We're bidding on a metro operator's tender for a tracked wheelchair stair climber. They have stations with no lift, and they want one attendant to take a passenger up or down a straight staircase without leaving the wheelchair. Chairs are whatever turns up, manual or powered, with wheels anywhere from 350 mm apart on the inside to 600 mm on the outside. Chair and passenger together can weigh 280 kg. Nothing may be fitted to the stairs, which go up to 35 degrees with treads up to 300 mm deep.

The tender wants at least 7 m/min going up fully loaded and 40 minutes of running per charge. The passenger must never lean towards the drop, and the machine mustn't tip over the top edge with a thump. If power fails it has to stay where it is, and the attendant must be able to bring it to a landing by hand. Between staircases it gets pushed along station floors, through 850 mm gates, and it parks in a 1,400 mm recess. Boarding slope is 10 degrees at most. They've also put a limit of 115 kg on the empty machine, because staff move it between stations. Expect wet shoes, mopped floors and grit all year.

Plan on 150 a year. We're a sheet-metal, tube and machining shop, so no press tools or injection moulds at that volume, and the assembly crew is small. Staff at the stations should be able to get at fuses without stripping the machine, and our service people need to change worn tracks on site.

# The design

**What the stairs and the weight ask for**

The parts add up to about 131 kg, so the loaded machine weighs 411 kg. On 35 degrees it pulls downhill with 411 × 9.81 × sin 35° = 2.31 kN. A 300 mm tread at that angle puts the step edges 366 mm apart. The belts' lower run is 847 mm between its end axles, so on the flight at least two edges always lie under it.

**A deck that stays upright while the tracks lie on the stairs**

Clamping the chair's own frame would save the deck, but manual and powered chairs share no grip that can be trusted with 280 kg. The chair therefore stands on a platform, backed up to the handles, with the attendant uphill.

A deck fixed parallel to the tracks would lean the passenger 35 degrees towards the drop. One fixed at a matching wedge would lay them far back on the flat. So the deck hinges at its rear and a screw actuator raises its front by up to 43 degrees: 35 for the stairs and 8 of recline.

The worst moment comes with the deck level. The payload gives 2,750 N × 0.425 m = 1,170 N·m, and the platform adds about 250. The 12 kN actuator acts 157 mm from the pivot, which gives 1,880 N·m, and its lever grows as the deck rises. The screw locks itself. The pivot is two 20 mm pins in bronze bushes.

The deck is 1.5 mm S355 on steel tube. Ribs of 20 mm square tube cross each wheel lane every 105 mm. A rear wheel with 35% of the payload bends one rib to 963 × 215 / 4 / 534 = 97 MPa.

**One shaft for both belts**

Two motors would need matching, since unequal friction would turn the machine on the stairs. One 550 W motor drives both sprockets through a common shaft. It can't steer on the stairs, and straight flights don't ask it to.

The sprockets sit at the downhill end. Gravity then tightens only the belt between the steps and the sprocket, both going up and coming down. Driving at the raised tail would put that pull through the whole upper run.

- **Speed:** 3,000 rpm / (80 × 39/21) = 20.2 rpm. With 28 teeth of 14 mm pitch that is 7.9 m/min.
- **Torque:** 2.31 kN × 62.4 mm = 144 N·m. Sliding friction at 0.2 adds about 41. The drive gives 222 N·m.
- **Shaft:** all 222 N·m through one side gives 122 MPa of shear on the 21 mm circle left under a key seat. At the gear's key seat the tooth force, 185 / 0.0488 = 3.8 kN, adds about 190 MPa of bending. With the gear's separating force and the belts' pull on the overhung sprockets it comes to about 255 MPa. The shaft is therefore 42CrMo4. Its fatigue strength at the key seat's notch must be worked out before release, and its fatigue life is to be tested.
- **Bearings:** belt pull, with friction and both runs' tension, puts about 2.2 kN on each 6205, and most of the gear's 3.8 kN falls on the right-hand one as well.

Each belt runs over acetal strips, round a heel roller and up a 40 degree tail that meets the next step. The tail's idlers slide on springs set 23 mm short of free length, at about 26 N/mm each.

**Holding still, and getting home without power**

The spring-applied brake has two circuits of 2 N·m. Either holds 2 × 149 = 297 N·m at the sprockets, twice the load. A hand crank reaches the motor shaft through the left side plate, and also fits the tilt actuator. It takes about 380 turns per metre, which is slow but light.

Key, stop button and seat-belt switch feed the contactor. A lean switch and the hold-to-run button then feed the brake and the drive's enable input. The lean switch closes only from 5 to 35 degrees of recline, so the tracks can't run with the passenger leaning forward.

That alone wouldn't keep the attendant from lowering the deck too far while the machine stands on the stairs. The logic board therefore stops lowering at 5 degrees of recline, by the inclinometer or the lean switch, whichever answers first. It lets the deck go further only when a level switch on the board finds the chassis within 4 degrees of level and the step sensor in the nose sees floor. Of the 4 degrees, 3 are for the fall of the floor and 1 for the chassis, which pitches by up to 15 mm in 909 as the wheels lift it.

**Over the top edge**

A rigid track would balance on the last edge and drop. Here the guides above the lower run fold upwards at a knee, 32 degrees between them, so the belt wraps over the edge and the chassis comes down gradually. If the whole 4.03 kN stands on the knee, it needs 4.03 × 244.5 = 985 N·m. The 15 kN actuator on its 78 mm lever gives 1,097 N·m at full fold. That is an 11% margin before friction in the bushes and pins, and the tightest of the drives.

**From steps to station floor**

A separate wheel lift would need another actuator. Instead, two 150 mm wheels and a front caster are fixed to the platform. When the deck comes level they reach the floor and lift the belts 15 mm clear. Small self-locking actuators press shoes on the rear tyres for parking.

**Getting the chair aboard**

One long ramp wouldn't stow under a 957 mm deck, and folding plates would stand in the passenger's way. Two-stage aluminium channels slide out from under each wheel lane and reach 1,208 mm from their hinge, at about 9 degrees. A rubber wedge lifts the wheels over the hinge.

**How the pieces are made**

- Side plates, tub, box and front hood are laser-cut and bent, and the skirts and rear hood are laser-cut flat. That needs no special tools, but every piece must unfold flat.
- Frame tubes are sawn. Uprights, guards and safety bar are bent tube, kept to a few radii. Frame weldments are powder-coated, the knee's links are zinc-plated, and aligned bores are finished after welding.
- Sprockets are turned and milled aluminium. The groove's 5 mm root radius suits a 10 mm end mill.
- Rollers are turned acetal and bushes turned bronze. Strips and clamps are milled.
- Shafts and pins are turned, except the hexagonal knee shaft, which is sawn bar. The gear pair is hobbed and case-hardened.
- Ramp stages are extruded. Their length of constant section justifies two dies.
- Belts, gearmotor, actuators, wheels, batteries, switches and tie-downs are bought.

**Wiring across the pivot**

Batteries, controller and logic board sit low in the chassis. The looms cross to the platform close to the tilt axis, with a bow for the movement, and the console and run-button leads rise inside the uprights. The tilt actuator's lead takes its swing in a wide level loop.

**Assembly and service**

The chassis is completed first, with its drive, knee, belts and electrics. The platform is lowered on, and the pivot pins go in from outside through 30 mm holes in the box cheeks. Handles, guards and straps follow.

To change a belt, let off the springs and take off the keeper and the outer flanges, which are held by four screws each. Fuses are in the chassis rear wall, reached from outside.

**Verdict against the brief**

None of the changes required below before release is in the model yet: it still has the steel deck, frame and rear box, the wedges and steeper deck front, the sprockets, caster and front beam in their old places, and a tilt hand drive without a stop.

- **Mass, 115 kg:** missed, at about 131 kg. The chassis with its tracks, drives and electrics makes up about half of that, the platform with its wheels and ramps about 47 kg, and that is where any saving must come from. Before release the deck, its frame and the rear box welded to them must go to aluminium, with their strength worked out anew, and the chassis must lose the rest of the 16 kg and whatever the changes below add.
- **Payload, 280 kg on 35 degrees:** drive and tilt cover it by calculation, the knee only narrowly and before friction. That friction must be worked out before release, and a stronger actuator or longer lever fitted if it uses up the 11%. The whole machine is to be tested.
- **Speed, 7 m/min:** met, 7.9 m/min at rated motor speed.
- **Running time, 40 minutes:** to be tested. At 28 A it takes 18.7 of the batteries' 24 Ah.
- **Gate, 850 mm:** met, 760 mm over the hole plugs.
- **Recess, 1,400 mm:** to be checked again once the sprockets have moved. The machine now takes 1,260 mm, or 1,320 with the caster swung forward, which leaves 80 mm.
- **Chair wheels, 350 to 600 mm:** met. The rubber wedges at the hinges are the narrowest place, and they carry wheels from 332 to 631 mm.
- **Boarding slope, 10 degrees:** missed. The channels lie at about 9 degrees, but the 60 mm wedge at the hinge is steeper and leaves a step of about 8 mm, and the front 88 mm of the deck's wheel lanes slopes at 13 degrees. Before release both must give way to one straight slope up to the deck's 235 mm, at least 235 / tan 10° = 1,333 mm along the floor, which needs longer channels and room to stow them.
- **Treads to 300 mm:** missed. Two edges at least lie under the belts, but the lowest can be up to 366 mm behind the sprockets' axis, close to where the loaded machine's weight falls. Before release the sprockets, and with them the caster and the front beam close above the belts, must move downhill until that weight falls clearly uphill of the edge with every chair; how far is to be worked out before the test, and it costs length and mass.
- **No lean towards the drop:** met under power by calculation, but not yet on the deepest treads, where the machine itself may rock forward over its lowest edge until the sprockets have moved. The lean switch stops the tracks, and on the stairs lowering stops at 5 degrees of recline. At the deck's 3 degrees a second that leaves 5 / 3 = 1.7 s before the passenger would sit level. The hand crank isn't blocked, so whoever turns the tilt actuator by hand on the stairs must keep the passenger leaning back. That leaves this need open: before release the actuator's hand drive must get a stop that keeps the deck from going below 5 degrees of recline on the stairs.
- **Top edge:** to be tested. The knee folds 32 degrees against stairs of 35, and the lugs must absorb the rest. Should they not, the knee needs longer slots and more of its actuator's 25 mm stroke to fold further.
- **Power failure:** holding is met by calculation. Hand recovery is to be tested with a full load.
- **Wet and grit:** to be tested. Deck and tub drain, but grit will wear the acetal strips.
- **Fuse access:** met, from outside.
- **Track change on site:** to be tested. The slack belt has to come out past the floor wheels, which stand close outside it even with the deck raised. If it won't pass, they must come off first, by one bolt each.
- **Nothing fitted to the stairs:** met, the belts run on the bare steps.
- **Pushing along station floors:** to be tested with a full load. The wheels carry the belts 15 mm clear.
- **150 a year, small crew:** no piece needs a press tool or mould of ours. The dished belt flanges don't unfold flat, but can be spun over a turned former. The assembly hours are still to be worked out.

One more weak spot is the handle frame. Its fore-and-aft stiffness rests on thin box ledges and needs a pull test.

design.py (build123d, millimetres) builds the pieces and their assembly, and ends with product, the parts list, where each made piece names the folder of its shop programs. Its other words: bodies: what moves as one, the first standing still; joins: how the copies of a body hold; joints: a tree, each at 0 in the pose drawn; stops: copies that meet at the end of a range; loops: pins that close a linkage; couples: gears, screws, belts and cables; rolls: how it runs on the floor; springs: their two ends; cables: drawn only; order: each copy with the way it comes from, and how far; show: about six seconds of the product at work; along: threaded on before the wire is fixed; carries: the load of its use; yearly: how many are made in a year; spec: the ratings, loads, sizes and flows of such a product; drives: what moves each axis; tools: tool points with their payload. Part 1 of 6:

FILE: design.py
"""Platform stair climber on twin rubber tracks: x to the rear, y to the attendant's right, z up."""

import math
from functools import cache

from build123d import *


LEFT, RIGHT = SIDES = (-1, 1)
CLEAR = {3: 3.4, 4: 4.5, 5: 5.5, 6: 6.6, 8: 9, 10: 11}  # clearance holes
EDGE_BREAK = 0.3  # cut edges of sheet that a hand meets are chamfered so, or tumbled, before coating
FRONTWARD, REARWARD, UP, DOWN = (-1, 0, 0), (1, 0, 0), (0, 0, 1), (0, 0, -1)


def polar(length, angle, start=(0, 0)):
    return (start[0] + length * math.cos(math.radians(angle)), start[1] + length * math.sin(math.radians(angle)))


def slope(angle):
    return math.tan(math.radians(angle))


# ---- Platform, measured with the deck level on its wheels; x = 0 is the front of the rear box
HALF_WIDTH = 378.5
DECK_Z, DECK_T = 235, 1.5
FRONT_X, NOSE_X, KINK_X = -945, -957, -857
LANE_DIP, DECK_RELIEF, DECK_BEND = 13, 2, 2.5
LANE_BAR, LANE_BAR_AT = (50, 3), 58
DRAIN_X, DRAIN_PITCH, DRAIN_SIZE, DRAIN_COUNT = (-745, -235), 60, (36, 4), 5
STRIP_Y, STRIP_W, STRIP_T, STRIP_END_X = 235, 156, 1, -227
RAIL_W, RAIL_H, RAIL_WALL, BEAM_WALL, HEAVY_WALL, TUBE_CORNER = 30, 50, 1.2, 1.5, 2, 3
RAIL_TOP = DECK_Z - DECK_T
RAIL_BOTTOM = RAIL_TOP - RAIL_H
RAIL_Z = RAIL_TOP - RAIL_H / 2
RAIL_Y, SPINE_Y = HALF_WIDTH - RAIL_W / 2, 118
BAY_IN, BAY_OUT = SPINE_Y + RAIL_W / 2, HALF_WIDTH - RAIL_W
BAY_Y, BAY_W = (BAY_IN + BAY_OUT) / 2, BAY_OUT - BAY_IN
RIB_SIDE, RIB_WALL, RIB_X = 20, 1.2, range(-835, -90, 105)
FRONT_BEAM_H, NOSE_DEPTH, CAP_T = 20, 16, 2
SKIRT_Y, SKIRT_T, SKIRT_Z = 371, 1.5, 113
AXLE, WHEEL_D, WHEEL_W = (-110, 75), 150, 35
WHEEL_LUG_Y, WHEEL_LUG_T, WHEEL_Y = 312, 2.5, SKIRT_Y - 2 - WHEEL_W / 2
PARK_ANGLE, PARK_START, PARK_SIZE, PARK_SCREWS = 148, 88, (68, 52, 28), (10, 42)
PARK_ROD, PARK_ROD_OUT, PARK_SHOE, PARK_GAP = (12, 40), 8, (6, 26, 22), 3
PARK_TRAVEL, PARK_STROKE = 4, 10  # the force cut-off stops the shoe on a new tyre; the rest of the stroke takes up play and wear
PARK_Y = WHEEL_LUG_Y + WHEEL_LUG_T + PARK_SIZE[1] / 2
CASTER_X, CASTER_H, CASTER_D, CASTER_W, CASTER_TRAIL = -975, 155, 125, 40, 35
CASTER_PLATE, CASTER_HOLES, CASTER_SEAT_T = (80, 105, 5), (60, 80), 8
CASTER_TIE_X, CASTER_TIE_T, CASTER_TIE_W = -858, 3, 50
BRACE_Y, BRACE_FOOT_X, BRACE_ANGLE, WEB_T, WEB_SLOT_X, WEB_SLOT_DROP = 352, -640, 15, 1.5, (-372, -80), (42, 60)
TUBE_D, TUBE_WALL, GUARD_WALL, TUBE_BEND, CRUSH_SLEEVE = 22, 1.2, 1.5, 44, (10, 6.4)
BRACE_LENGTH = -(BRACE_FOOT_X - TUBE_D / 2 * math.sin(math.radians(BRACE_ANGLE))) / math.cos(math.radians(BRACE_ANGLE))
BOX_DEPTH, BOX_TOP, COVER_T, WALL_T, CHEEK_T, CHEEK_BEND = 130, 480, 2.5, 1.2, 2.5, 4
LEDGE_Z, LEDGE_Y, WALL_LEDGE, WALL_BOTTOM = BOX_TOP - COVER_T, 338, 25, 222
LIP_Z, APRON_Z, APRON_Y = 425, 370, (193, 157)
BOX_BOLT_X, BOX_BOLT_Y, SENSOR_BOLT_Y, FOOT_BOLT_X = 108, 358, 80, (16, 74)
SENSOR_BAR, SENSOR_X, SENSOR_Y, SENSOR_HOLES, BACKING_W = (56, 120, 5), 94, 32, 36, 28
PIVOT, PLUG_D = (45, 208), 30
PIVOT_LUG_Y, PIVOT_LUG_T, PIVOT_LUG_R, PIVOT_TUBE = 199, 4, 30, (38, 2)
TILT_BOSS_D, TILT_BOSS_Y, TILT_BUSH_D, PIVOT_PIN_D = 33.8, (165.5, 205.5), 25, 20
BUSH_FLANGE, BUSH_PLAY, SLIP_FIT = 2.5, 0.12, 0.03
# The tracks run only while the deck's recline lies between LEAN_LIMITS, which is to keep the loaded machine's weight uphill of the lowest step that carries it
# (on 300 mm treads only once the sprockets have moved downhill),
# and on a landing ahead of the heel. The deck is set to RIDE_LEAN, which leaves room for the chassis to pitch on the belts' lugs.
RECLINE, STAIR_ANGLE, RIDE_LEAN, LEAN_LIMITS = 5.5, 35, 8, (5, 35)
TILT_MAX = STAIR_ANGLE + RIDE_LEAN

GUIDE_H, GUIDE_W, GUIDE_WALL, GUIDE_END_X = 28, 14, 1.2, -RAIL_W
RAMP_T, RAMP_H, RAMP_W, RAMP_LIP, RAMP_BAR, RAMP_FLOOR_GAP = 2.5, 25, 206, 22, 22, 4.8
OUTER_FLOOR_T, INNER_FLOOR_T, RAMP_PLAY, RAMP_SIDE_PLAY = 3.2, 3, 0.5, 0.8
LOCK_X, LOCK_Y, LOCK_D, LOCK_PIN, LOCK_STROKE = -70, 90.5, 10, (6, 12), 3.5
RAMP_Z = RAIL_BOTTOM + GUIDE_WALL
RAMP_FRONT_X, RAMP_HINGE, RAMP_TAIL, RAMP_ROD_D = -958, (-190, 199), 12, 6
RAMP_TRAVEL, RAMP_EXTENSION, RAMP_DROOP, RAMP_STOP_X, FINGER_X, FINGER_D = 770, 440, 14, 70, 35, 25
RAMP_REACH = RAMP_HINGE[0] - RAMP_FRONT_X
STANDOFF_D, RAMP_ROD_SEAT, SILL, SILL_X = 7.1, 5.97, (60, 150, 20), -4
CARRIAGE_W, CARRIAGE_STOP_Y = 212, 59
CARRIAGE_STOP_X = FRONT_X + RAIL_W - (RAMP_HINGE[0] - RAMP_TRAVEL) + 5
CATCH_Z, CATCH_BOSS, CATCH_T, CATCH_REACH = 171, 14, 2.5, 22

# ---- Handle frame and console
UPRIGHT_X, UPRIGHT_Y, UPRIGHT_D, UPRIGHT_WALL, UPRIGHT_BEND = 36, 327, 28, 1.5, 48
FOOT_T, STAY_FOOT_T, LOOM_HOLE, RUBBER_SQUEEZE = 5, 6, 16, 0.97
FOOT_TOP, STAY_BASE = BOX_TOP + FOOT_T, BOX_TOP + STAY_FOOT_T
GRIP_Z, GRIP_Y, GRIP_D, GRIP_FLANGE, GRIP_END = 1270, (127, 257), 35, 40, 30
GUSSET_T, GUSSET_TOP, GUSSET_W = 3, 790, (46, 20)
STAY_X, STAY_Y, STAY_KNEE_Z, STAY_TOP_Z, STAY_BEND, STAY_SCREW_X = 50, 128, 602, 927, 110, (18, 78)
LUG_T, LUG_H, LUG_Z, GUARD_BOLT_X, HOOK_EYE_X, EYE_D = 3, 40, 812, -24, 70, 14
LUG_IN = UPRIGHT_Y - UPRIGHT_D / 2
CONSOLE_X, CONSOLE_TOP, CONSOLE_BOTTOM, CONSOLE_RIDGE = 22, 1072, 950, 38
CONSOLE_ANGLE, CONSOLE_SLOPE, CONSOLE_LIP, CONSOLE_T, CONSOLE_END_T = 35, 90, 17, 1.2, 2
CONSOLE_HALF = LUG_IN - CONSOLE_END_T
CONSOLE_EDGE = polar(CONSOLE_SLOPE, -CONSOLE_ANGLE, (CONSOLE_RIDGE, CONSOLE_TOP))
CONSOLE_HEEL = (CONSOLE_EDGE[0] - (CONSOLE_EDGE[1] - CONSOLE_BOTTOM) * slope(CONSOLE_ANGLE), CONSOLE_BOTTOM)
LOOM_Z, LOOM_SIDE_HOLE, UPRIGHT_HOLE = 985, 20, 21
LOOM_Y, LOOM_STAND, LOOM_TIE_Z, PARK_LEAD_Z = (-90, -72, -52, 36, 52, 72, 90), 8, (-10, 348), 168
CABLE_TIE_Z, LEAD_D, LEAD_HOLE, LEAD_HOLE_D = (866, 940), 3, (-292, 982), 8
LID_T, LID_SCREW_Y, LID_SCREW_DOWN = 1.2, (-297, -99, 99, 297), 11
PANEL_SIZE, PANEL_DOWN, PANEL_WINDOW = (72, 400, 2), 43, (44, 372)
PANEL_SCREWS = [(u, y) for u in (-30, 30) for y in (-192, 0, 192)]
ROCKER_Y, ROCKER_CUT = (-172, -133, 55, 96), (36.8, 21.1)
STOP_Y, DISPLAY_Y, KEY_Y, SOCKET_Y = -96, -42, 12, 153
DISPLAY_CUT, SWITCH_HOLE, SOCKET_HOLE, SOCKET_SCREW = (24.5, 50), 22.3, 24, 23
CLINCH = {3: (4.2, 6.3, 1.5), 4: (5.4, 7.9, 2)}  # self-clinching nuts: hole, outside, height

# ---- Guards, safety bar and headrest
GUARD_Y, GUARD_FOOT, GUARD_CORNER = 360, (-931, 254), (-722, 742)
GUARD_FLAT, GUARD_OVERHANG, GUARD_TAIL = 40, 17, 11
GUARD_RAIL_D, GUARD_RAIL_Z, GUARD_KNEE, GUARD_POST_X = 19, 562, (-196, 612), -100
GUARD_PLATE_X, GUARD_PLATE_T, GUARD_EYE = (-520, -172), 1, (-698, 716)
CLEVIS_T, CLEVIS_L, CLEVIS_H, CLEVIS_W = 2.5, 26, 30, 27.3
CLAMP_Z, CLAMP_H, CLAMP_W, CLAMP_GAP, CLAMP_SCREW_Y, CLAMP_SCREW_Z = 1075, 38, 58, 1, 22, (7, 31)
FORK_W, FORK_GAP, FORK_REACH, FORK_BACK, FORK_CORNER = 38, 25.2, 32, 20, 7.5
CAP_DEPTH, CAP_SEAT, CAP_BORE, CLAMP_THREAD = 19, 14, 10.5, 16
BAR_PIVOT, BAR_REACH, BAR_TAIL, BAR_BEND, BAR_DROOP, BAR_SWING = (-6, 1094), 622, 8, 95, 5.5, 100
SLEEVE_D, SLEEVE_START = 33, 36
FORK_FLOOR = BAR_PIVOT[1] - TUBE_D / 2 / math.cos(math.radians(BAR_DROOP)) - FORK_REACH * slope(BAR_DROOP)
POST_SIDE, POST_Z, POST_BOLT_Z, HEAD_LEAN, HEAD_H, HEAD_T = 25, (960, 1183), (982, 1050), 10, 76, 3
HEAD_SCREW_Z, RIVET_NUT = 1161, (9, 14, 12, 1)  # shank, its length, flange, its thickness
POST_SPACER, DOUBLER_T, PLUG_T = (10, 6.4), 6, 1.5
POST_X = CONSOLE_X - POST_SIDE / 2
ARM_PIVOT, PAD_PIVOT, ARM_OVERHANG, ARM_SLEEVE, ARM_BORE, FRICTION_T = (-32, 1225), (-98, 1094), 11, (14, 50), 8.2, 2.5
PAD_FORK_W = ARM_SLEEVE[1] + 2 * FRICTION_T + 2 * HEAD_T
ARM_LENGTH = math.dist(ARM_PIVOT, PAD_PIVOT)
ARM_ANGLE = math.degrees(math.atan2(ARM_PIVOT[1] - PAD_PIVOT[1], ARM_PIVOT[0] - PAD_PIVOT[0]))
PAD_LEAN, PAD_PLATE, PAD_DROP, PAD_SCREWS, PAD_DEPTH, PAD_FACE = 10, (104, 112, 2), 20, (80, 88), 85, (118, 196)

# ---- Tie-downs: anchor, the run to the buckle, the run on to the hook, and the loose tail
WEBBING_W, WEBBING_T, BUCKLE_L, ANCHOR_T, ANCHOR_REACH = 35, 1.2, 40, 3, 50
HOOK_WIRE, HOOK_BEND, HOOK_RING, HOOK_LENGTH = 5, 14, 12, 66
FRONT_ANCHOR, REAR_ANCHOR_Y, FRONT_ANCHOR_TURN, REAR_ANCHOR_TURN = (-722, 359), 158, 38, 20
BELT_ANGLE, STALK_T, ANCHOR_SLEEVE = 128, 3, (12, 8.4)
CRANK_D, CRANK_Y, CRANK_THROW, CRANK_Z, CRANK_STAND, CRANK_CLIP_Y = 10, (-190, 120, 210), 55, 452, 14, (-100, 60)

# ---- Track chassis, measured from the tilt pivot
TRACK_Y, TRACK_W = 263.5, 51
TRACK_IN, TRACK_OUT = TRACK_Y - TRACK_W / 2, TRACK_Y + TRACK_W / 2
TOOTH_PITCH, TOOTH_H, TOOTH_W, SPROCKET_TEETH, CORD_DEPTH = 14, 6, 9, 28, 1.4  # HTD 14M teeth
BELT_BODY, TREAD_H, TREAD_BASE, TREAD_TIP, TEETH_PER_TREAD = 6, 15, 34, 4, 3
SPROCKET_R, IDLER_R, HEEL_R, DEFLECTOR_R = 61, 55, 40, 30
FLANGE_R, FLANGE_T, FLANGE_HOLE, DISH, DISH_R, FLANGE_SCREW_R = 61, 2, 52, 8, (39, 49), 32
GROOVE_R, GROOVE_H, GROOVE_FLARE, GROOVE_TIP = 5, 6.4, 7, 1.5  # the 14M groove of ISO 13050, its root as round as the end mill
TOOTH_STEP, DISH_BEND, SPROCKET_HOLES = 2, 4, (39, 8, 20)  # radius, count, size
DECK = Pos(AXLE[0], 0, AXLE[1]) * Rot(0, RECLINE, 0) * Pos(-AXLE[0], 0, -AXLE[1])
CHASSIS = Pos((DECK * Pos(PIVOT[0], 0, PIVOT[1])).position)
RUN_Z = TREAD_H + BELT_BODY + TOOTH_H - CHASSIS.position.Z  # where the lower run's teeth ride
SPROCKET, HEEL = (-909, RUN_Z + IDLER_R), (-62, RUN_Z + HEEL_R)
TAIL_ANGLE, TAIL_RUN = 40, 246
IDLER = polar(IDLER_R - HEEL_R, TAIL_ANGLE + 90, polar(TAIL_RUN, TAIL_ANGLE, HEEL))
PLATE_Y, PLATE_T, PLATE_TOP, PLATE_BEND = 209, 4, -40.5, 8
PLATE_OUT, TAB_TOP = PLATE_Y + PLATE_T, PLATE_TOP + PLATE_BEND + PLATE_T
HOOD_SEAM_X, TAB_W, TAB_L, TAB_SCREW_Y = -195, 40, 26, 194
TAB_X, TAB_RELIEF = (-755, -645, HOOD_SEAM_X, -80), 4
HOOD_SCREW_X = [x + step for x in TAB_X for step in ((-10, 10) if x == HOOD_SEAM_X else (0,))]
WINDOWS = [(-550, -80, 90, 50), (-269, -89, 30, 48)]  # x, z, length, height; out of a finger's reach of the gears; the second admits the crank to the tilt actuator
PAN_T, PAN_NOSE_X, PAN_CHAMFER, PAN_HEEL_X, PAN_REAR_X, PAN_REAR_TOP = 1, -968, 30, -40, 38, 33
NOSE_TOP, PAN_SLOT_Y, PAN_SLOT, PAN_NOTCH = -76, 108, (14, 48, 3), (18, 30, 5)  # width, depth, corner
# The tub's underside stays 11 above the belts' back, where a step's edge lies, also with the knee folded; 18 where the belts span to the heel
FLOOR_Z, HEEL_RISE, HUMP_X, HUMP_H, KNEE_FOLD = RUN_Z, 7, -380, 68, 16
PAN_Z = FLOOR_Z - PAN_T
PAN_KNEE = (PAN_REAR_X, PAN_Z + HEEL_RISE + (PAN_REAR_X - PAN_HEEL_X) * slope(TAIL_ANGLE))
PAN_DRAINS, PAN_DRAIN_D = [(x, y) for x in (-920, -720, -635, -150) for y in (-180, 180)], 8
WELL_Y, WELL_X, HOOD_T, HOOD_END_X, BUFFER_X = 92, -888, 1, -55, -860
EAR_FACE, EAR_W, EAR_T, EAR_NECK, TENSION_Y, COLLAR_D, END_PLAY = 65, 34, 5, 50, 224.5, 46, 0.4
# Each spring gives 590 N, which is 350 N in the belt, and yields the 18 of belt that the folded knee takes
SPRING_WIRE, SPRING_D, SPRING_COILS, SPRING_FREE, SPRING_L, SPRING_SEAT = 3.6, 20, 15, 107, 84, 20
TENSION_SCREW_L, TENSION_HEAD, TAKE_UP = 200, 80, (-3, 11.5)
TONGUE_D, TONGUE_FLATS, TONGUE_PLAY, ROD_BLOCK_D, ROD_BLOCK_T = 36, 26, 0.3, 40, 3  # of the acetal blocks that slide in the side plates' slots
AXLE_D, AXLE_HALF, BEARING_Y, SHAFT_D = 20, 281.5, (TRACK_IN, TRACK_OUT - DISH - 12), 25
BEARING_6004, BEARING_6205 = (20, 27, 42, 12), (25, 33.6, 52, 15)  # bore, inner ring, outside, width
SPACER_TUBE, FLANGE_THREAD, STRIP_SINK = (25, 2), 11, 10
BOSS_D, BOSS_END, BOSS_SCREW_Y, BOSS_FLAT = 40, 237.5, 226, 18
TORQUE_FLATS, HEX_FIT, JOURNAL_D, KNEE_BUSH_D, KNEE_BOSS_D = 27, 0.06, 40, 46, 54
HOUSING_Y, HOUSING_D, HOUSING_FLANGE, HOUSING_SCREW_R, DRIVE_BEARING_Y = (199, 228), 62, 88, 38, 213
GEAR_MODULE, GEAR_TEETH, PINION_TEETH, BACKLASH, REDUCER_RATIO = 2.5, 39, 21, 0.15, 80
GEAR_Y, GEAR_W, GEAR_HUB, PINION_HUB, GEAR_HOLES = 157, 24, (44, 32), (42, 18), (33, 6, 18)
END_THREAD, KEYWAY_CORNER = 2.5, 0.5
KEY_8 = (8, 7, 4, 3.3)  # DIN 6885: width, height, depth in the shaft, depth in the hub
GEAR_KEY, SPROCKET_KEY, PINION_KEY = (153, 56), (258, 40), (177.5, 40)  # y, length
REDUCER = (SPROCKET[0] + GEAR_MODULE * (GEAR_TEETH + PINION_TEETH) / 2, SPROCKET[1])
PAD_Y, PAD_T, PILOT_D, REDUCER_SCREW_R, REDUCER_D, REDUCER_L = 146, 6, 68, 40, 90, 98  # size 90 planetary gearbox
MOTOR_D, MOTOR_L, MOTOR_FOOT, MOTOR_FOOT_DROP, BRAKE_D, BRAKE_L = 100, 156, (222, 246), 30, 84, 34
CRANK_HEX, CRANK_HOLE, RELEASE_SLOT = 10, 24, (44, 24)
KNEE_SHAFT, KNEE, KNEE_ROD, KNEE_ROD_D = (-135, -126), (-385, -141), (-635, -130), 20
KNEE_SHAFT_HALF, LEVER_L, LEVER_T, LEVER_HUB_D, LEVER_HUB_Y = 288.5, 78, 10, 44, (-207, -137)
WEAR_T, WEAR_W, WEAR_GAP, LINK_T, LIP_W, LIP_H, LIP_PLAY = 6, 44, 0.2, 2.5, 4, 7, 1.5
LINK_STRIP, FRONT_STRIP, GUIDE_STRIP = (250, 160), (218, 140), (140, 84)  # length, screws apart
LINK_Z = RUN_Z + WEAR_GAP + WEAR_T
REAR_LINK_W, FRONT_LINK_W, FRONT_HUB_D, KNEE_GAP = 46, 39.5, 32, 9
GUIDE_L, GUIDE_RIM, TAIL_GUIDE_RUN = 114, 25, 116
FRONT_GUIDE_X, FRONT_GUIDE_L, FRONT_GUIDE_RIM = -757, 182, 32
FLOOR_BAR_X, FLOOR_BAR_H = (-780, FRONT_GUIDE_X + (FRONT_GUIDE_L - LINK_T) / 2), 40  # behind the motor, and in line with the front guides' rear rims
KEEPER_R, KEEPER_RUN, KEEPER_T, KEEPER_GAP, RIM_SCREWS, RIM_SCREW_Z = (22, 46), (55, 180), 2, 4, (-35, 35), 15
CROSS_X, SHELF_Z, JACK_LUG_REACH, JACK_LUG_T, JACK_EYE_W, JACK_RISE, JACK_PIN_D = -189, -108, 22, 6, 30, 7, 16
JACK_BASE, JACK_TIP = (CROSS_X - RAIL_H / 2 - JACK_LUG_REACH, SHELF_Z + JACK_RISE), (-630, RAIL_Z - PIVOT[1])
KNEE_JACK_Y, KNEE_JACK_BASE, KNEE_EYE_W, KNEE_RIB_Y, KNEE_RIB_T = -162, (-362, -70), 24, -60, 3
KNEE_JACK_TIP, KNEE_BEAM_X = (KNEE_SHAFT[0], KNEE_SHAFT[1] + LEVER_L), KNEE_JACK_BASE[0] - JACK_LUG_REACH - RAIL_W / 2
# Eye to eye, the limit switches stop the deck level and at TILT_MAX, and the knee straight and just short of its slots' ends
JACK_LIMITS, KNEE_JACK_LIMITS = (407, 576.5), (228, 249)
BATTERY, BATTERY_X, BATTERY_Y, FENCE_T, FENCE_H, BAND_W = (181, 167, 77), 114, 125, 2, 30, 25  # x runs up the hump's front slope
FENCE_X = [BATTERY_X + end * (BATTERY[0] / 2 + 1 + FENCE_T / 2) for end in (-1, 1)]
SHELF_X, SHELF_Y, SHELF_T = (-182, 8), (-125, PLATE_Y), 1.5
BOARD, BOARD_AT, BOARD_HOLES, BOARD_LIFT = (150, 120, 1.6), (-84, -62), (140, 110), 10.5
LEVEL_SWITCH, LEVEL_LIMIT = (16, 12, 10), 4  # in the middle of the logic board; degrees either way
PLUGS = {"brake": (-64, -40), "encoder": (-64, -11), "front sensor": (-64, 5), "knee position": (-64, 21), "tilt position": (-64, 37),
         "supply": (-50, 51), "contactor": (-31, 52), "tilt relay": (-14, 52), "knee relay": (4, 52), "controller": (24, 52), "run button": (44, 52), "lean switch": (67, 39),
         "right parking": (67, 25.5), "inclinometer": (67, 11), "left parking": (67, -3.5), "console": (67, -29), "rear sensor": (-6, -52)}  # on the logic board
CONTROLLER, CONTROLLER_AT, CONTROLLER_HOLES, CONTROLLER_TERMINALS = (146, 91, 36), (-85, 152), (134, 76), (-22, 4, 24)
RELAY_AT, RELAY_HOLES, RELAY_H, CONTACTOR_AT, CONTACTOR_H, STUD_Y, STUD_H = ((-150, 50), (-85, 50)), 56, 42, (-26, 50), 40, 12, 8
FUSE_Y, FUSE_Z, FUSE_BODY, FUSE_HOLES = (-185, -146), -58, (36, 30, 34), 50  # main fuse and fuse block, in the rear wall inboard of the left belt
FRONT_SENSOR_Y, REAR_SENSOR_AT, STEP_SENSOR_L, STEP_SENSOR_HOLE, SENSOR_WINDOW_D = -150, (-85, -142), (7, 28), 18.3, 26.3

# Places that several pieces share
LEAD_X = UPRIGHT_X - (UPRIGHT_D + LEAD_D) / 2 - 0.2
JACK_TIP_ON_DECK = (PIVOT[0] + JACK_TIP[0], PIVOT[1] + JACK_TIP[1])
TAIL = Pos(IDLER[0], 0, IDLER[1]) * Rot(0, -TAIL_ANGLE, 0)
SLOPE = Pos(CONSOLE_RIDGE, 0, CONSOLE_TOP) * Rot(0, CONSOLE_ANGLE, 0)
PANEL = SLOPE * Pos(PANEL_DOWN, 0, 0)
PANEL_FACE = PANEL * Pos(0, 0, PANEL_SIZE[2])
CONSOLE_BACK = SLOPE * Pos(CONSOLE_SLOPE, 0, 0) * Rot(0, 90, 0)
BAR = Pos(BAR_PIVOT[0], 0, BAR_PIVOT[1]) * Rot(0, -BAR_DROOP, 0)
ARM = Pos(PAD_PIVOT[0], 0, PAD_PIVOT[1]) * Rot(0, -ARM_ANGLE, 0)
PAD = Pos(PAD_PIVOT[0], 0, PAD_PIVOT[1]) * Rot(0, PAD_LEAN, 0)
PARK = Pos(AXLE[0], 0, AXLE[1]) * Rot(0, -PARK_ANGLE, 0)
RAMP = Pos(RAMP_HINGE[0], 0, RAMP_HINGE[1])
HUMP = [(HUMP_X - HUMP_H / slope(KNEE_FOLD), PAN_Z), (HUMP_X, PAN_Z + HUMP_H), (HUMP_X + (HUMP_H - HEEL_RISE) / slope(KNEE_FOLD), PAN_Z + HEEL_RISE)]
FLOOR_SLOPE = Pos(HUMP[0][0], 0, PAN_Z) * Rot(0, -KNEE_FOLD, 0) * Pos(0, 0, PAN_T)
FRONT_SENSOR = Pos(PAN_NOSE_X + PAN_CHAMFER / 2, FRONT_SENSOR_Y, PAN_Z + PAN_CHAMFER / 2) * Rot(0, 45, 0) * Pos(0, 0, PAN_T)
FUSES = [Pos(PAN_REAR_X, y, FUSE_Z) * Rot(0, 90, 0) for y in FUSE_Y]
FIXED_GUIDES = [Pos(FRONT_GUIDE_X, 0, LINK_Z), Pos(HEEL[0], 0, HEEL[1]) * Rot(0, -TAIL_ANGLE, 0) * Pos(TAIL_GUIDE_RUN, 0, LINK_Z - HEEL[1])]
LINK_STRIP_X = [KNEE[0] + end * (KNEE_GAP + LINK_STRIP[0] / 2) for end in (-1, 1)]


# ---------------------------------------------------------------- drawing helpers

def rounded(points, radii, closed=False):
    """Lines through the points, with an arc of its radius at each corner."""
    points, stops = [Vector(p) for p in points], []
    for k, (corner, radius) in enumerate(zip(points, radii)):
        if not radius or not closed and k in (0, len(points) - 1):
            stops.append((corner, None, corner))
            continue
        back, on = (points[k - 1] - corner).normalized(), (points[(k + 1) % len(points)] - corner).normalized()
        half = math.radians(back.get_angle(on)) / 2
        lead = radius / math.tan(half)
        stops.append((corner + back * lead, corner + (back + on).normalized() * (radius / math.sin(half) - radius), corner + on * lead))
    edges = []
    for k, (start, middle, end) in enumerate(stops):
        if middle is not None:
            edges.append(Edge.make_three_point_arc(start, middle, end))
        following = stops[(k + 1) % len(stops)][0]
        if (closed or k < len(stops) - 1) and (following - end).length > 1e-4:
            edges.append(Edge.make_line(end, following))
    return Wire(edges)


def outline(points):
    """A face from corners (x, y) or (x, y, radius)."""
    if sum(a[0] * b[1] - b[0] * a[1] for a, b in zip(points, [*points[1:], points[0]])) < 0:
        points = points[::-1]
    return Face(rounded([p[:2] for p in points], [p[2] if len(p) > 2 else 0 for p in points], closed=True))


def folded(points, thickness, radius=None):
    """Section of bent sheet: the points lie on one face, the metal to their left; the inside radius is one thickness."""
    radius = radius or thickness
    ways = [(Vector(b) - Vector(a)).normalized() for a, b in zip(points, points[1:])]
    near, far = [], []
    for k, point in enumerate(points):
        before, after = ways[max(k - 1, 0)], ways[min(k, len(ways) - 1)]
        left = Vector(-before.Y - after.Y, before.X + after.X) / (1 + before.dot(after))
        turn, moved = before.cross(after).Z, Vector(point) + left * thickness
        near.append((*point, abs(turn) > 1e-9 and radius + thickness * (turn > 0)))
        far.append((moved.X, moved.Y, abs(turn) > 1e-9 and radius + thickness * (turn < 0)))
    return outline(near + far[::-1])


def both_ways(half):
    """Corners of an outline that is symmetric about its first axis."""
    return half + [(p[0], -p[1], *p[2:]) for p in half[::-1]]


def both_sides(half):
    """The same about its second axis."""
    return half + [(-p[0], *p[1:]) for p in half[::-1]]


def box_tube(width, height, wall):
    with BuildSketch() as section:
        RectangleRounded(width, height, TUBE_CORNER)
        RectangleRounded(width - 2 * wall, height - 2 * wall, TUBE_CORNER - wall, mode=Mode.SUBTRACT)
    return section.sketch


def ring(outside, inside):
    with BuildSketch() as section:
        Circle(outside / 2)
        if inside:
            Circle(inside / 2, mode=Mode.SUBTRACT)
    return section.sketch


def bent_tube(points, radius, outside, wall):
    path = rounded(points, [radius] * len(points))
    with BuildPart() as tube:
        sweep(Plane(points[0], z_dir=Vector(points[1]) - Vector(points[0])) * ring(outside, wall and outside - 2 * wall), path)
    return tube.part


def turned(profile):
    """A solid from corners (radius, z)."""
    with BuildPart() as blank:
        revolve(Plane.XZ * outline(profile), Axis.Z)
    return blank.part


def sleeve_profile(outside, bore, length, edge=0.5):
    r, b = outside / 2, bore / 2
    return [(b + edge, 0), (r - edge, 0), (r, edge), (r, length - edge), (r - edge, length), (b + edge, length), (b, length - edge), (b, edge)]


def unfinished(profile, stock):
    """The same sleeve with stock left in its bore, which is finished in line after welding."""
    bore, middle = min(r for r, _ in profile), sum(z for _, z in profile) / len(profile)
    return [(r - stock, z + math.copysign(stock, middle - z)) if r == bore else (r, z) for r, z in profile]


def mirrored(piece):
    with BuildPart() as other_hand:
        add(piece)
        mirror(about=Plane.XZ, mode=Mode.REPLACE)
    return other_hand.part


def aim(point, way):
    """A place whose z points along way."""
    way = Vector(way).normalized()
    return Plane(point, x_dir=(0, 1, 0) if abs(way.X) > 0.9 else Vector(1, 0, 0) - way * way.X, z_dir=way).location


def across(point, y, side=RIGHT):
    """A place at (x, z), y out from the middle on that side, whose z points outward."""
    return aim((point[0], side * y, point[1]), (0, side, 0))


def inward(point, y, side=RIGHT):
    return aim((point[0], side * y, point[1]), (0, -side, 0))


def level(point, y=0):
    return Pos(point[0], y, point[1])


def toward(start, end, y=0):
    """A place at start whose -x points at end."""
    return level(start, y) * Rot(0, math.degrees(math.atan2(end[1] - start[1], start[0] - end[0])), 0)


def grid(length, width):
    return [(a * length / 2, b * width / 2) for a in (-1, 1) for b in (-1, 1)]


def circle_of(radius, count, first=45):
    return [polar(radius, first + 360 * k / count) for k in range(count)]


def on_line(a, b, x=None, z=None):
    share = (x - a[0]) / (b[0] - a[0]) if z is None else (z - a[1]) / (b[1] - a[1])
    return (a[0] + share * (b[0] - a[0]), a[1] + share * (b[1] - a[1]))


def heading(a, b):
    return math.degrees(math.atan2(b[1] - a[1], b[0] - a[0]))


def beside(a, b, distance):
    """The line from a to b, moved to its left."""
    return [polar(distance, heading(a, b) + 90, p) for p in (a, b)]


def crossing(first, second):
    (a, b), (c, d) = first, second
    share = ((c[0] - a[0]) * (d[1] - c[1]) - (c[1] - a[1]) * (d[0] - c[0])) / ((b[0] - a[0]) * (d[1] - c[1]) - (b[1] - a[1]) * (d[0] - c[0]))
    return (a[0] + share * (b[0] - a[0]), a[1] + share * (b[1] - a[1]))


def keyway(bore, key, corner=0):
    """Section of the slot in a hub, toward +x."""
    return outline(both_ways([(0, key[0] / 2), (bore / 2 + key[3], key[0] / 2, corner)]))


def hexagon(flats):
    return outline(circle_of(flats / math.sqrt(3), 6, 0))


def involute_gear(teeth):
    """Section of a 20 degree spur gear with a tooth on +x."""
    pitch = GEAR_MODULE * teeth / 2
    base, tip, root = pitch * math.cos(math.radians(20)), pitch + GEAR_MODULE, pitch - 1.25 * GEAR_MODULE
    involute = lambda r: math.tan(math.acos(base / r)) - math.acos(base / r)
    half = lambda r: math.degrees((math.pi * GEAR_MODULE / 2 - BACKLASH) / (2 * pitch) + involute(pitch) - involute(max(r, base)))
    radii = [root + (tip - root) * k / 5 for k in range(6)]
    edges = []
    for k in range(teeth):
        middle, step = 360 * k / teeth, 360 / teeth
        rise, fall = [polar(r, middle - half(r)) for r in radii], [polar(r, middle + half(r)) for r in radii[::-1]]
        edges += [Edge.make_spline([Vector(p) for p in rise]), Edge.make_three_point_arc(rise[-1], polar(tip, middle), fall[0]),
                  Edge.make_spline([Vector(p) for p in fall]), Edge.make_three_point_arc(fall[-1], polar(root, middle + step / 2), polar(root, middle + step - half(root)))]
    return Face(Wire(edges))


ON_BASE = (Align.CENTER, Align.CENTER, Align.MIN)
HANGING = (Align.CENTER, Align.CENTER, Align.MAX)


# ---------------------------------------------------------------- platform

def lane_line(z, start_x):
    """Side view of a wheel lane: level from start_x, then dipping to the front edge."""
    return [(start_x, z), (KINK_X, z), (FRONT_X, z - (KINK_X - FRONT_X) * slope(LANE_DIP))]


def make_deck():
    edge, root = HALF_WIDTH - TUBE_CORNER, KINK_X + 8
    with BuildPart() as deck:
        with BuildSketch(Plane.XY.offset(-DECK_T)):
            add(outline(both_ways([(0, edge), (FRONT_X, edge), (FRONT_X, BAY_OUT + 1), (root, BAY_OUT + 1, 0.9), (root, BAY_OUT + 1 - DECK_RELIEF, 0.9),
                                   (root - 2, BAY_OUT + 1 - DECK_RELIEF),
                                   (root - 2, BAY_IN - 1 + DECK_RELIEF), (root, BAY_IN - 1 + DECK_RELIEF, 0.9), (root, BAY_IN - 1, 0.9), (NOSE_X, BAY_IN - 1)])))
            with Locations([(x, 0) for x in DRAIN_X]), GridLocations(0, DRAIN_PITCH, 1, DRAIN_COUNT):
                SlotOverall(*DRAIN_SIZE, rotation=90, mode=Mode.SUBTRACT)
            with Locations([(FRONT_ANCHOR[0], side * FRONT_ANCHOR[1]) for side in SIDES]):
                Circle(CLEAR[8] / 2, mode=Mode.SUBTRACT)
        extrude(amount=DECK_T)
        for side in SIDES:
            extrude(Plane.XZ.offset(side * BAY_Y) * folded(lane_line(0, root - 2), DECK_T, DECK_BEND), BAY_W / 2 + 1 - DECK_RELIEF, both=True)
    return deck.part


def make_anti_slip_strip():
    with BuildPart() as strip:
        extrude(Plane.XZ * folded(lane_line(0, STRIP_END_X)[::-1], STRIP_T, DECK_BEND + DECK_T), STRIP_W / 2, both=True)
    return strip.part


def make_lane_bar():
    """Carries the dipped end of a wheel lane from the spine to the rail."""
    with BuildPart() as bar:
        with BuildSketch():
            Rectangle(LANE_BAR[0], BAY_W)
        extrude(amount=-LANE_BAR[1])
    return bar.part


def frame_tube(length, wall, height=RAIL_H):
    """Rectangular tube along x, about its middle."""
    with BuildPart() as tube:
        extrude(Plane.YZ * box_tube(RAIL_W, height, wall), length / 2, both=True)
    return tube.part


def make_rail():
    """Its hole for the tie-down's anchor lies off the middle, so the left rail is turned over."""
    with BuildPart() as rail:
        add(frame_tube(-FRONT_X, RAIL_WALL))
        with Locations((FRONT_ANCHOR[0] - FRONT_X / 2, FRONT_ANCHOR[1] - RAIL_Y)):
            Hole(ANCHOR_SLEEVE[0] / 2)
    return rail.part


ANCHOR_SLEEVE_PROFILE = sleeve_profile(ANCHOR_SLEEVE[0] - 0.1, ANCHOR_SLEEVE[1], RAIL_H, 0.3)


def make_anchor_sleeve():
    """Welded through the rail, so that the tie-down's bolt clamps solid steel."""
    return turned(ANCHOR_SLEEVE_PROFILE)


def make_spine():
    return frame_tube(-NOSE_X - RAIL_W, BEAM_WALL)


def make_rear_beam():
    return frame_tube(2 * BAY_OUT, BEAM_WALL)


def make_lift_beam():
    return frame_tube(2 * SPINE_Y - RAIL_W, HEAVY_WALL)


def make_front_beam():
    return frame_tube(2 * SKIRT_Y, BEAM_WALL, FRONT_BEAM_H)


def make_rib():
    with BuildPart() as rib:
        extrude(Plane.YZ * box_tube(RIB_SIDE, RIB_SIDE, RIB_WALL), BAY_W / 2, both=True)
    return rib.part


def make_rail_cap():
    with BuildPart() as cap:
        with BuildSketch():
            RectangleRounded(RAIL_W - 1, RAIL_H - 1, TUBE_CORNER)
        extrude(amount=CAP_T)
    return cap.part


def make_nose():
    with BuildPart() as nose:
        extrude(Plane.XZ * folded([(0, RAIL_H / 2), (-NOSE_DEPTH, RAIL_H / 2), (-NOSE_DEPTH, -RAIL_H / 2), (0, -RAIL_H / 2)], CAP_T), BAY_IN, both=True)
    return nose.part


def make_skirt():
    post = RAIL_BOTTOM - FRONT_BEAM_H - 1
    corners = [(FRONT_X, RAIL_BOTTOM), (FRONT_X, post, 3), (-912, post, 3), (-905, 174, 3), (-861, SKIRT_Z, 10), (-182, SKIRT_Z, 8), (-128, 28, 30), (-72, 28, 30),
               (8, 172, 5), (8, RAIL_BOTTOM)]
    with BuildPart() as skirt:
        with BuildSketch(Plane.XZ):
            add(outline(corners))
            with Locations(AXLE):
                Circle(10.3 / 2, mode=Mode.SUBTRACT)
        extrude(amount=SKIRT_T / 2, both=True)
    return skirt.part


def make_right_wheel_lug():
    reach, neck = SKIRT_Y - WHEEL_LUG_Y - 2, RAIL_BOTTOM - 22
    with BuildPart() as lug:
        extrude(Plane.YZ * folded([(reach, RAIL_BOTTOM), (0, RAIL_BOTTOM), (0, 0)], WHEEL_LUG_T), 300, both=True)
        with BuildSketch(Plane.XZ):
            add(outline([(-238, DECK_Z), (-238, neck - 24, 10), (AXLE[0] - 12, AXLE[1] - 22, 16), (AXLE[0] + 18, AXLE[1] - 22, 16), (-45, neck, 10), (-45, DECK_Z)]))
            with Locations(AXLE):
                Circle(10.3 / 2, mode=Mode.SUBTRACT)
            with Locations([polar(PARK_START + along, PARK_ANGLE, AXLE) for along in PARK_SCREWS]):
                Circle(CLEAR[4] / 2, mode=Mode.SUBTRACT)
        extrude(amount=reach + 1, both=True, mode=Mode.INTERSECT)
    return lug.part


def make_left_wheel_lug():
    return mirrored(make_right_wheel_lug())


def make_caster_seat():
    """Lies across the whole front beam; its tail is held up by the tie."""
    half, beam, tail = CASTER_PLATE[1] / 2, FRONT_X + RAIL_W - CASTER_X, CASTER_TIE_X + 8 - CASTER_X
    with BuildPart() as seat:
        with BuildSketch():
            add(outline(both_ways([(-CASTER_PLATE[0] / 2, half, 8), (beam, half, 8), (tail, CASTER_TIE_W / 2, 4)])))
        extrude(amount=CASTER_SEAT_T)
        with Locations(grid(*CASTER_HOLES)):
            Hole(8 / 2)
    return seat.part


def make_caster_tie():
    """Spans the spines, and reaches down to the caster's seat."""
    half, foot = SPINE_Y - RAIL_W / 2, CASTER_TIE_W / 2
    with BuildPart() as tie:
        with BuildSketch(Plane.YZ):
            add(outline(both_sides([(foot, RAIL_BOTTOM - FRONT_BEAM_H), (foot + 10, RAIL_BOTTOM, 6), (half, RAIL_BOTTOM + 14), (half, RAIL_TOP)])))
        extrude(amount=CASTER_TIE_T / 2, both=True)
    return tie.part


def make_side_brace():
    """Runs along x from the deck to the rear box, where it is mitred."""
    with BuildPart() as brace:
        extrude(Plane.YZ * ring(TUBE_D, TUBE_D - 2 * TUBE_WALL), BRACE_LENGTH + TUBE_D)
        split(bisect_by=Plane((BRACE_LENGTH, 0, 0), z_dir=(1, 0, -slope(BRACE_ANGLE))), keep=Keep.BOTTOM)
    return brace.part


def make_brace_cap():
    with BuildPart() as cap:
        extrude(ring(TUBE_D - 1, 0), WEB_T)
    return cap.part


def under_brace(x, drop=0):
    return (x, (x - BRACE_FOOT_X) * slope(BRACE_ANGLE) - drop)


def make_brace_web():
    with BuildPart() as web:
        with BuildSketch(Plane.XZ):
            add(outline([under_brace(-610), (-610, 0), (-360, 0), (-70, 28, 6), (-55, 0), (0, 0), under_brace(0)]))
            add(outline([(*under_brace(x, drop), 3) for drop, way in zip(WEB_SLOT_DROP, (1, -1)) for x in WEB_SLOT_X[::way]]), mode=Mode.SUBTRACT)
        extrude(amount=WEB_T / 2, both=True)
    return web.part


def make_right_cheek():
    with BuildPart() as cheek:
        extrude(Plane.YZ * folded([(0, 0), (0, LEDGE_Z), (LEDGE_Y - HALF_WIDTH, LEDGE_Z)], CHEEK_T, CHEEK_BEND), BOX_DEPTH)
        with BuildSketch(Plane.XZ):
            add(outline([(0, BOX_TOP), (0, RAIL_BOTTOM), (74, RAIL_BOTTOM, 16), (BOX_DEPTH - COVER_T, LIP_Z - 5, 20), (BOX_DEPTH - COVER_T, BOX_TOP)]))
            with Locations(PIVOT):
                Circle(PLUG_D / 2, mode=Mode.SUBTRACT)
        extrude(amount=50, both=True, mode=Mode.INTERSECT)
        with Locations([(x, BOX_BOLT_Y - HALF_WIDTH, LEDGE_Z) for x in (*FOOT_BOLT_X, BOX_BOLT_X)]):
            Hole(CLEAR[8] / 2, CHEEK_T)
    return cheek.part


def make_left_cheek():
    return mirrored(make_right_cheek())


def make_box_wall():
    half, shoulder = HALF_WIDTH - CHEEK_T, LEDGE_Z - CHEEK_T - CHEEK_BEND
    with BuildPart() as wall:
        extrude(Plane.XZ * folded([(WALL_LEDGE, LEDGE_Z), (0, LEDGE_Z), (0, RAIL_BOTTOM)], WALL_T), half, both=True)
        with Locations((0, 0, WALL_BOTTOM)):  # leaves an ear that closes each rail
            Box(3 * WALL_T, 2 * BAY_OUT, RAIL_H, align=HANGING, mode=Mode.SUBTRACT)
        with Locations([(0, side * (LEDGE_Y + 18), shoulder) for side in SIDES]):
            Box(3 * WALL_LEDGE, 40, 20, align=ON_BASE, mode=Mode.SUBTRACT)
        with Locations([(STAY_SCREW_X[0], side * STAY_Y, LEDGE_Z) for side in SIDES]):
            Hole(CLEAR[6] / 2, WALL_T)
        with Locations([aim((0, y, CRANK_Z), FRONTWARD) for y in CRANK_CLIP_Y]):
            Hole(CLEAR[4] / 2, WALL_T)
    return wall.part


def make_box_cover():
    half = HALF_WIDTH - CHEEK_T
    bolts = [(x, BOX_BOLT_Y) for x in FOOT_BOLT_X] + [(BOX_BOLT_X, y) for y in (BOX_BOLT_Y, REAR_ANCHOR_Y, SENSOR_BOLT_Y)]
    apron = [(half, BOX_TOP + 1), (half, LIP_Z, 3), (APRON_Y[0], LIP_Z, 3), (APRON_Y[1], APRON_Z, 5)]
    with BuildPart() as cover:
        extrude(Plane.XZ * folded([(BOX_DEPTH + COVER_T, APRON_Z - 1), (BOX_DEPTH + COVER_T, BOX_TOP), (0, BOX_TOP)], COVER_T), half, both=True)
        extrude(Plane.YZ * outline(apron + [(-p[0], *p[1:]) for p in apron[::-1]]), 2 * BOX_DEPTH, mode=Mode.INTERSECT)
        for places, size in ((bolts, CLEAR[8]), ([(x, STAY_Y) for x in STAY_SCREW_X], CLEAR[6]), ([(UPRIGHT_X, UPRIGHT_Y)], LOOM_HOLE + 2)):
            with Locations([(x, side * y, BOX_TOP) for x, y in places for side in SIDES]):
                Hole(size / 2, COVER_T)
    return cover.part


def make_sensor_bar():
    """Its arms back the cover under the rear tie-downs."""
    half, middle, end, arm = SENSOR_BAR[0] / 2, SENSOR_BAR[1] / 2, REAR_ANCHOR_Y + BACKING_W / 2, SENSOR_BAR[0] / 2 - BACKING_W
    with BuildPart() as bar:
        with BuildSketch():
            add(outline(both_ways([(-half, middle, 6), (arm, middle, 6), (arm, end, 6), (half, end, 6)])))
        extrude(amount=-SENSOR_BAR[2])
        with Locations([(BOX_BOLT_X - SENSOR_X, side * y) for side in SIDES for y in (SENSOR_BOLT_Y, REAR_ANCHOR_Y)]):
            Hole(CLEAR[8] / 2)
        with Locations(grid(SENSOR_HOLES, 2 * SENSOR_Y)):
            Hole(4 / 2)
    return bar.part


def make_pivot_lug():
    """About the tilt axis; it stands on the rear beam and runs up the box wall."""
    beam, step = -PIVOT[0], WALL_BOTTOM - PIVOT[1] - 1
    with BuildPart() as lug:
        with BuildSketch(Plane.XZ):
            add(outline([(beam, -22), (0, -PIVOT_LUG_R), (19, 23), (beam + 12, 125), (beam + WALL_T, 125), (beam + WALL_T, step), (beam, step)]))
            Circle(PIVOT_LUG_R)
            Circle(TILT_BOSS_D / 2 + 0.1, mode=Mode.SUBTRACT)
        extrude(amount=PIVOT_LUG_T / 2, both=True)
    return lug.part


def make_pivot_tube():
    with BuildPart() as tube:
        extrude(ring(PIVOT_TUBE[0], PIVOT_TUBE[0] - 2 * PIVOT_TUBE[1]), PIVOT_LUG_Y, both=True)
    return tube.part


TILT_BOSS = sleeve_profile(TILT_BOSS_D, TILT_BUSH_D, TILT_BOSS_Y[1] - TILT_BOSS_Y[0])


def make_tilt_boss():
    return turned(TILT_BOSS)


def bush_profile(bore, seat, length):
    """Flanged bush, 0.06 tight in its seat, which closes its bore by as much; the flange stands above z = 0."""
    b, r = (bore + BUSH_PLAY) / 2, seat / 2 + 0.03
    return [(b + 0.4, -length), (r - 0.6, -length), (r, 1.5 - length), (r, 0), (seat / 2 + 3, 0), (seat / 2 + 3, BUSH_FLANGE), (b + 0.6, BUSH_FLANGE),
            (b, BUSH_FLANGE - 0.6), (b, 0.4 - length)]


TILT_BUSH = bush_profile(PIVOT_PIN_D, TILT_BUSH_D, 32)


def make_tilt_bush():
    return turned(TILT_BUSH)

def make_actuator_lug():
    """About its pin; it is welded to the tall side of a tube."""
    with BuildPart() as lug:
        with BuildSketch():
            add(outline(both_ways([(JACK_LUG_REACH, RAIL_H / 2 - 4), (-19, 17, 15)])))
        extrude(amount=JACK_LUG_T / 2, both=True)
        Hole(JACK_PIN_D / 2)
    return lug.part


def make_actuator_foot():
    """About its pin; it is welded to the front and the top of the cross tube."""
    front, top = JACK_LUG_REACH, -JACK_RISE
    with BuildPart() as foot:
        with BuildSketch():
            add(outline([(front, top - RAIL_W + 3), (front, top), (front + 28, top), (front + 28, top + 5, 2), (6, 18, 15), (-18, 18, 15), (-18, -14, 15)]))
        extrude(amount=JACK_LUG_T / 2, both=True)
        Hole(JACK_PIN_D / 2)
    return foot.part


# ---------------------------------------------------------------- ramps

def make_ramp_guide():
    h, w, t = GUIDE_H / 2, GUIDE_W, GUIDE_WALL
    with BuildPart() as guide:
        extrude(Plane.YZ * outline(both_sides([(h, 0), (h, w), (h - t, w), (h - t, t)])), (GUIDE_END_X - FRONT_X) / 2, both=True)
    return guide.part


RAMP_BASE = RAMP_Z - RAMP_HINGE[1]
OUTER_RAMP_SECTION = both_sides([(y, RAMP_BASE + z) for y, z in (
    (RAMP_W / 2, 0), (RAMP_W / 2, RAMP_H), (RAMP_W / 2 - RAMP_LIP, RAMP_H), (RAMP_W / 2 - RAMP_LIP, RAMP_H - RAMP_T), (RAMP_W / 2 - RAMP_T, RAMP_H - RAMP_T),
    (RAMP_W / 2 - RAMP_T, RAMP_T), (SILL[1] / 2 + 1, RAMP_T), (SILL[1] / 2, OUTER_FLOOR_T))])
INNER_HALF, INNER_FLOOR = RAMP_W / 2 - RAMP_T - RAMP_SIDE_PLAY, RAMP_BASE + RAMP_T + RAMP_FLOOR_GAP
INNER_LOW, INNER_HIGH = RAMP_BASE + RAMP_T + RAMP_PLAY, RAMP_BASE + RAMP_H - RAMP_T - RAMP_PLAY
INNER_WEB, INNER_FLANGE = INNER_HALF - RAMP_BAR, 4.5
INNER_RAMP_SECTION = both_sides([(INNER_WEB, INNER_FLOOR), (INNER_WEB, INNER_LOW), (INNER_HALF, INNER_LOW), (INNER_HALF, INNER_LOW + INNER_FLANGE),
                                 (INNER_WEB + 3, INNER_LOW + INNER_FLANGE), (INNER_WEB + 3, INNER_HIGH - INNER_FLANGE), (INNER_HALF, INNER_HIGH - INNER_FLANGE),
                                 (INNER_HALF, INNER_HIGH), (INNER_WEB, INNER_HIGH), (INNER_WEB, INNER_FLOOR + INNER_FLOOR_T)])
INNER_END_X = SILL_X - SILL[0] * (1 - (INNER_FLOOR - RAMP_BASE - OUTER_FLOOR_T) / SILL[2])  # where its floor meets the sill
OUTER_STOP_X = RAMP_STOP_X - RAMP_REACH
INNER_STOP_X = OUTER_STOP_X + STANDOFF_D + RAMP_EXTENSION


def make_outer_ramp():
    """Both stages are extruded through dies of the maker's. Its origin is the hinge; the lock's pin rises into the hole in its lip."""
    with BuildPart() as ramp:
        extrude(Plane.YZ.offset(-RAMP_REACH) * outline(OUTER_RAMP_SECTION), RAMP_REACH + RAMP_TAIL)
        with Locations(across((0, 0), 0)):
            Hole((RAMP_ROD_D + 0.2) / 2)
        with Locations((OUTER_STOP_X, 0)):
            Hole(STANDOFF_D / 2)
        with Locations((FINGER_X - RAMP_REACH, 0)):
            Hole(FINGER_D / 2)
        with Locations((LOCK_X - RAMP_EXTENSION, LOCK_Y, RAMP_BASE + RAMP_H)):
            Hole(LOCK_PIN[0] / 2 + 1, RAMP_T)
    return ramp.part


def make_inner_ramp():
    with BuildPart() as ramp:
        extrude(Plane.YZ.offset(-RAMP_REACH) * outline(INNER_RAMP_SECTION), RAMP_REACH + INNER_END_X)
        with Locations((INNER_STOP_X, 0)):
            Hole(STANDOFF_D / 2)
        with Locations((FINGER_X - RAMP_REACH, 0)):
            Hole(FINGER_D / 2)
        with Locations((LOCK_X, LOCK_Y)):
            Hole(LOCK_D / 2)
    return ramp.part


def make_ramp_carriage():
    half, top, end, ear, floor_start = CARRIAGE_W / 2, RAMP_BASE + RAMP_H, GUIDE_END_X - RAMP_HINGE[0], RAMP_BASE + 2 * RAMP_T + 0.5, RAMP_TAIL + 5
    with BuildPart() as carriage:
        extrude(Plane.YZ.offset(-10) * folded([(-half, top), (-half, RAMP_BASE), (half, RAMP_BASE), (half, top)], RAMP_T), end + 10)
        extrude(Plane.XZ * outline([(-9, top, 8), (-9, ear, 8), (floor_start, ear), (floor_start, RAMP_BASE - 1), (end, RAMP_BASE - 1), (end, top)]), half, both=True,
                mode=Mode.INTERSECT)
        with BuildSketch(Plane.XY.offset(RAMP_BASE)), Locations(((floor_start + end) / 2, 0)):
            RectangleRounded(100, 90, 12)
        extrude(amount=RAMP_T, mode=Mode.SUBTRACT)
        with Locations([(CARRIAGE_STOP_X, side * CARRIAGE_STOP_Y) for side in SIDES]):
            Hole(CLEAR[6] / 2)
        with Locations(across((0, 0), 0)):
            Hole(RAMP_ROD_SEAT / 2)
    return carriage.part


def plain_shaft(diameter, half, edge=1):
    r = diameter / 2
    return [(0, -half), (r - edge, -half), (r, edge - half), (r, half - edge), (r - edge, half), (0, half)]


def make_ramp_rod():
    return turned(plain_shaft(RAMP_ROD_D, CARRIAGE_W / 2, 0.5))


CATCH_BOSS_PROFILE = sleeve_profile(CATCH_BOSS, 6, CATCH_BOSS)


def make_catch_boss():
    return turned(CATCH_BOSS_PROFILE)


def make_ramp_catch():
    with BuildPart() as catch:
        with BuildSketch():
            with Locations((0, CATCH_REACH / 2)):
                SlotCenterToCenter(CATCH_REACH, 16, rotation=90)
            Circle(6.3 / 2, mode=Mode.SUBTRACT)
        extrude(amount=CATCH_T)
    return catch.part


# ---------------------------------------------------------------- handle frame and console

UPRIGHT_PATH = [(0, 0, 0), (0, 0, GRIP_Z - FOOT_TOP), (0, GRIP_Y[0] + GRIP_END - UPRIGHT_Y, GRIP_Z - FOOT_TOP)]


def make_upright():
    """The right one as drawn; the left one is the same piece turned round."""
    with BuildPart() as upright:
        add(bent_tube(UPRIGHT_PATH, UPRIGHT_BEND, UPRIGHT_D, UPRIGHT_WALL))
        with Locations(aim((0, -UPRIGHT_D / 2, LOOM_Z - FOOT_TOP), (0, -1, 0))):
            Hole(UPRIGHT_HOLE / 2, UPRIGHT_D / 2)
    return upright.part
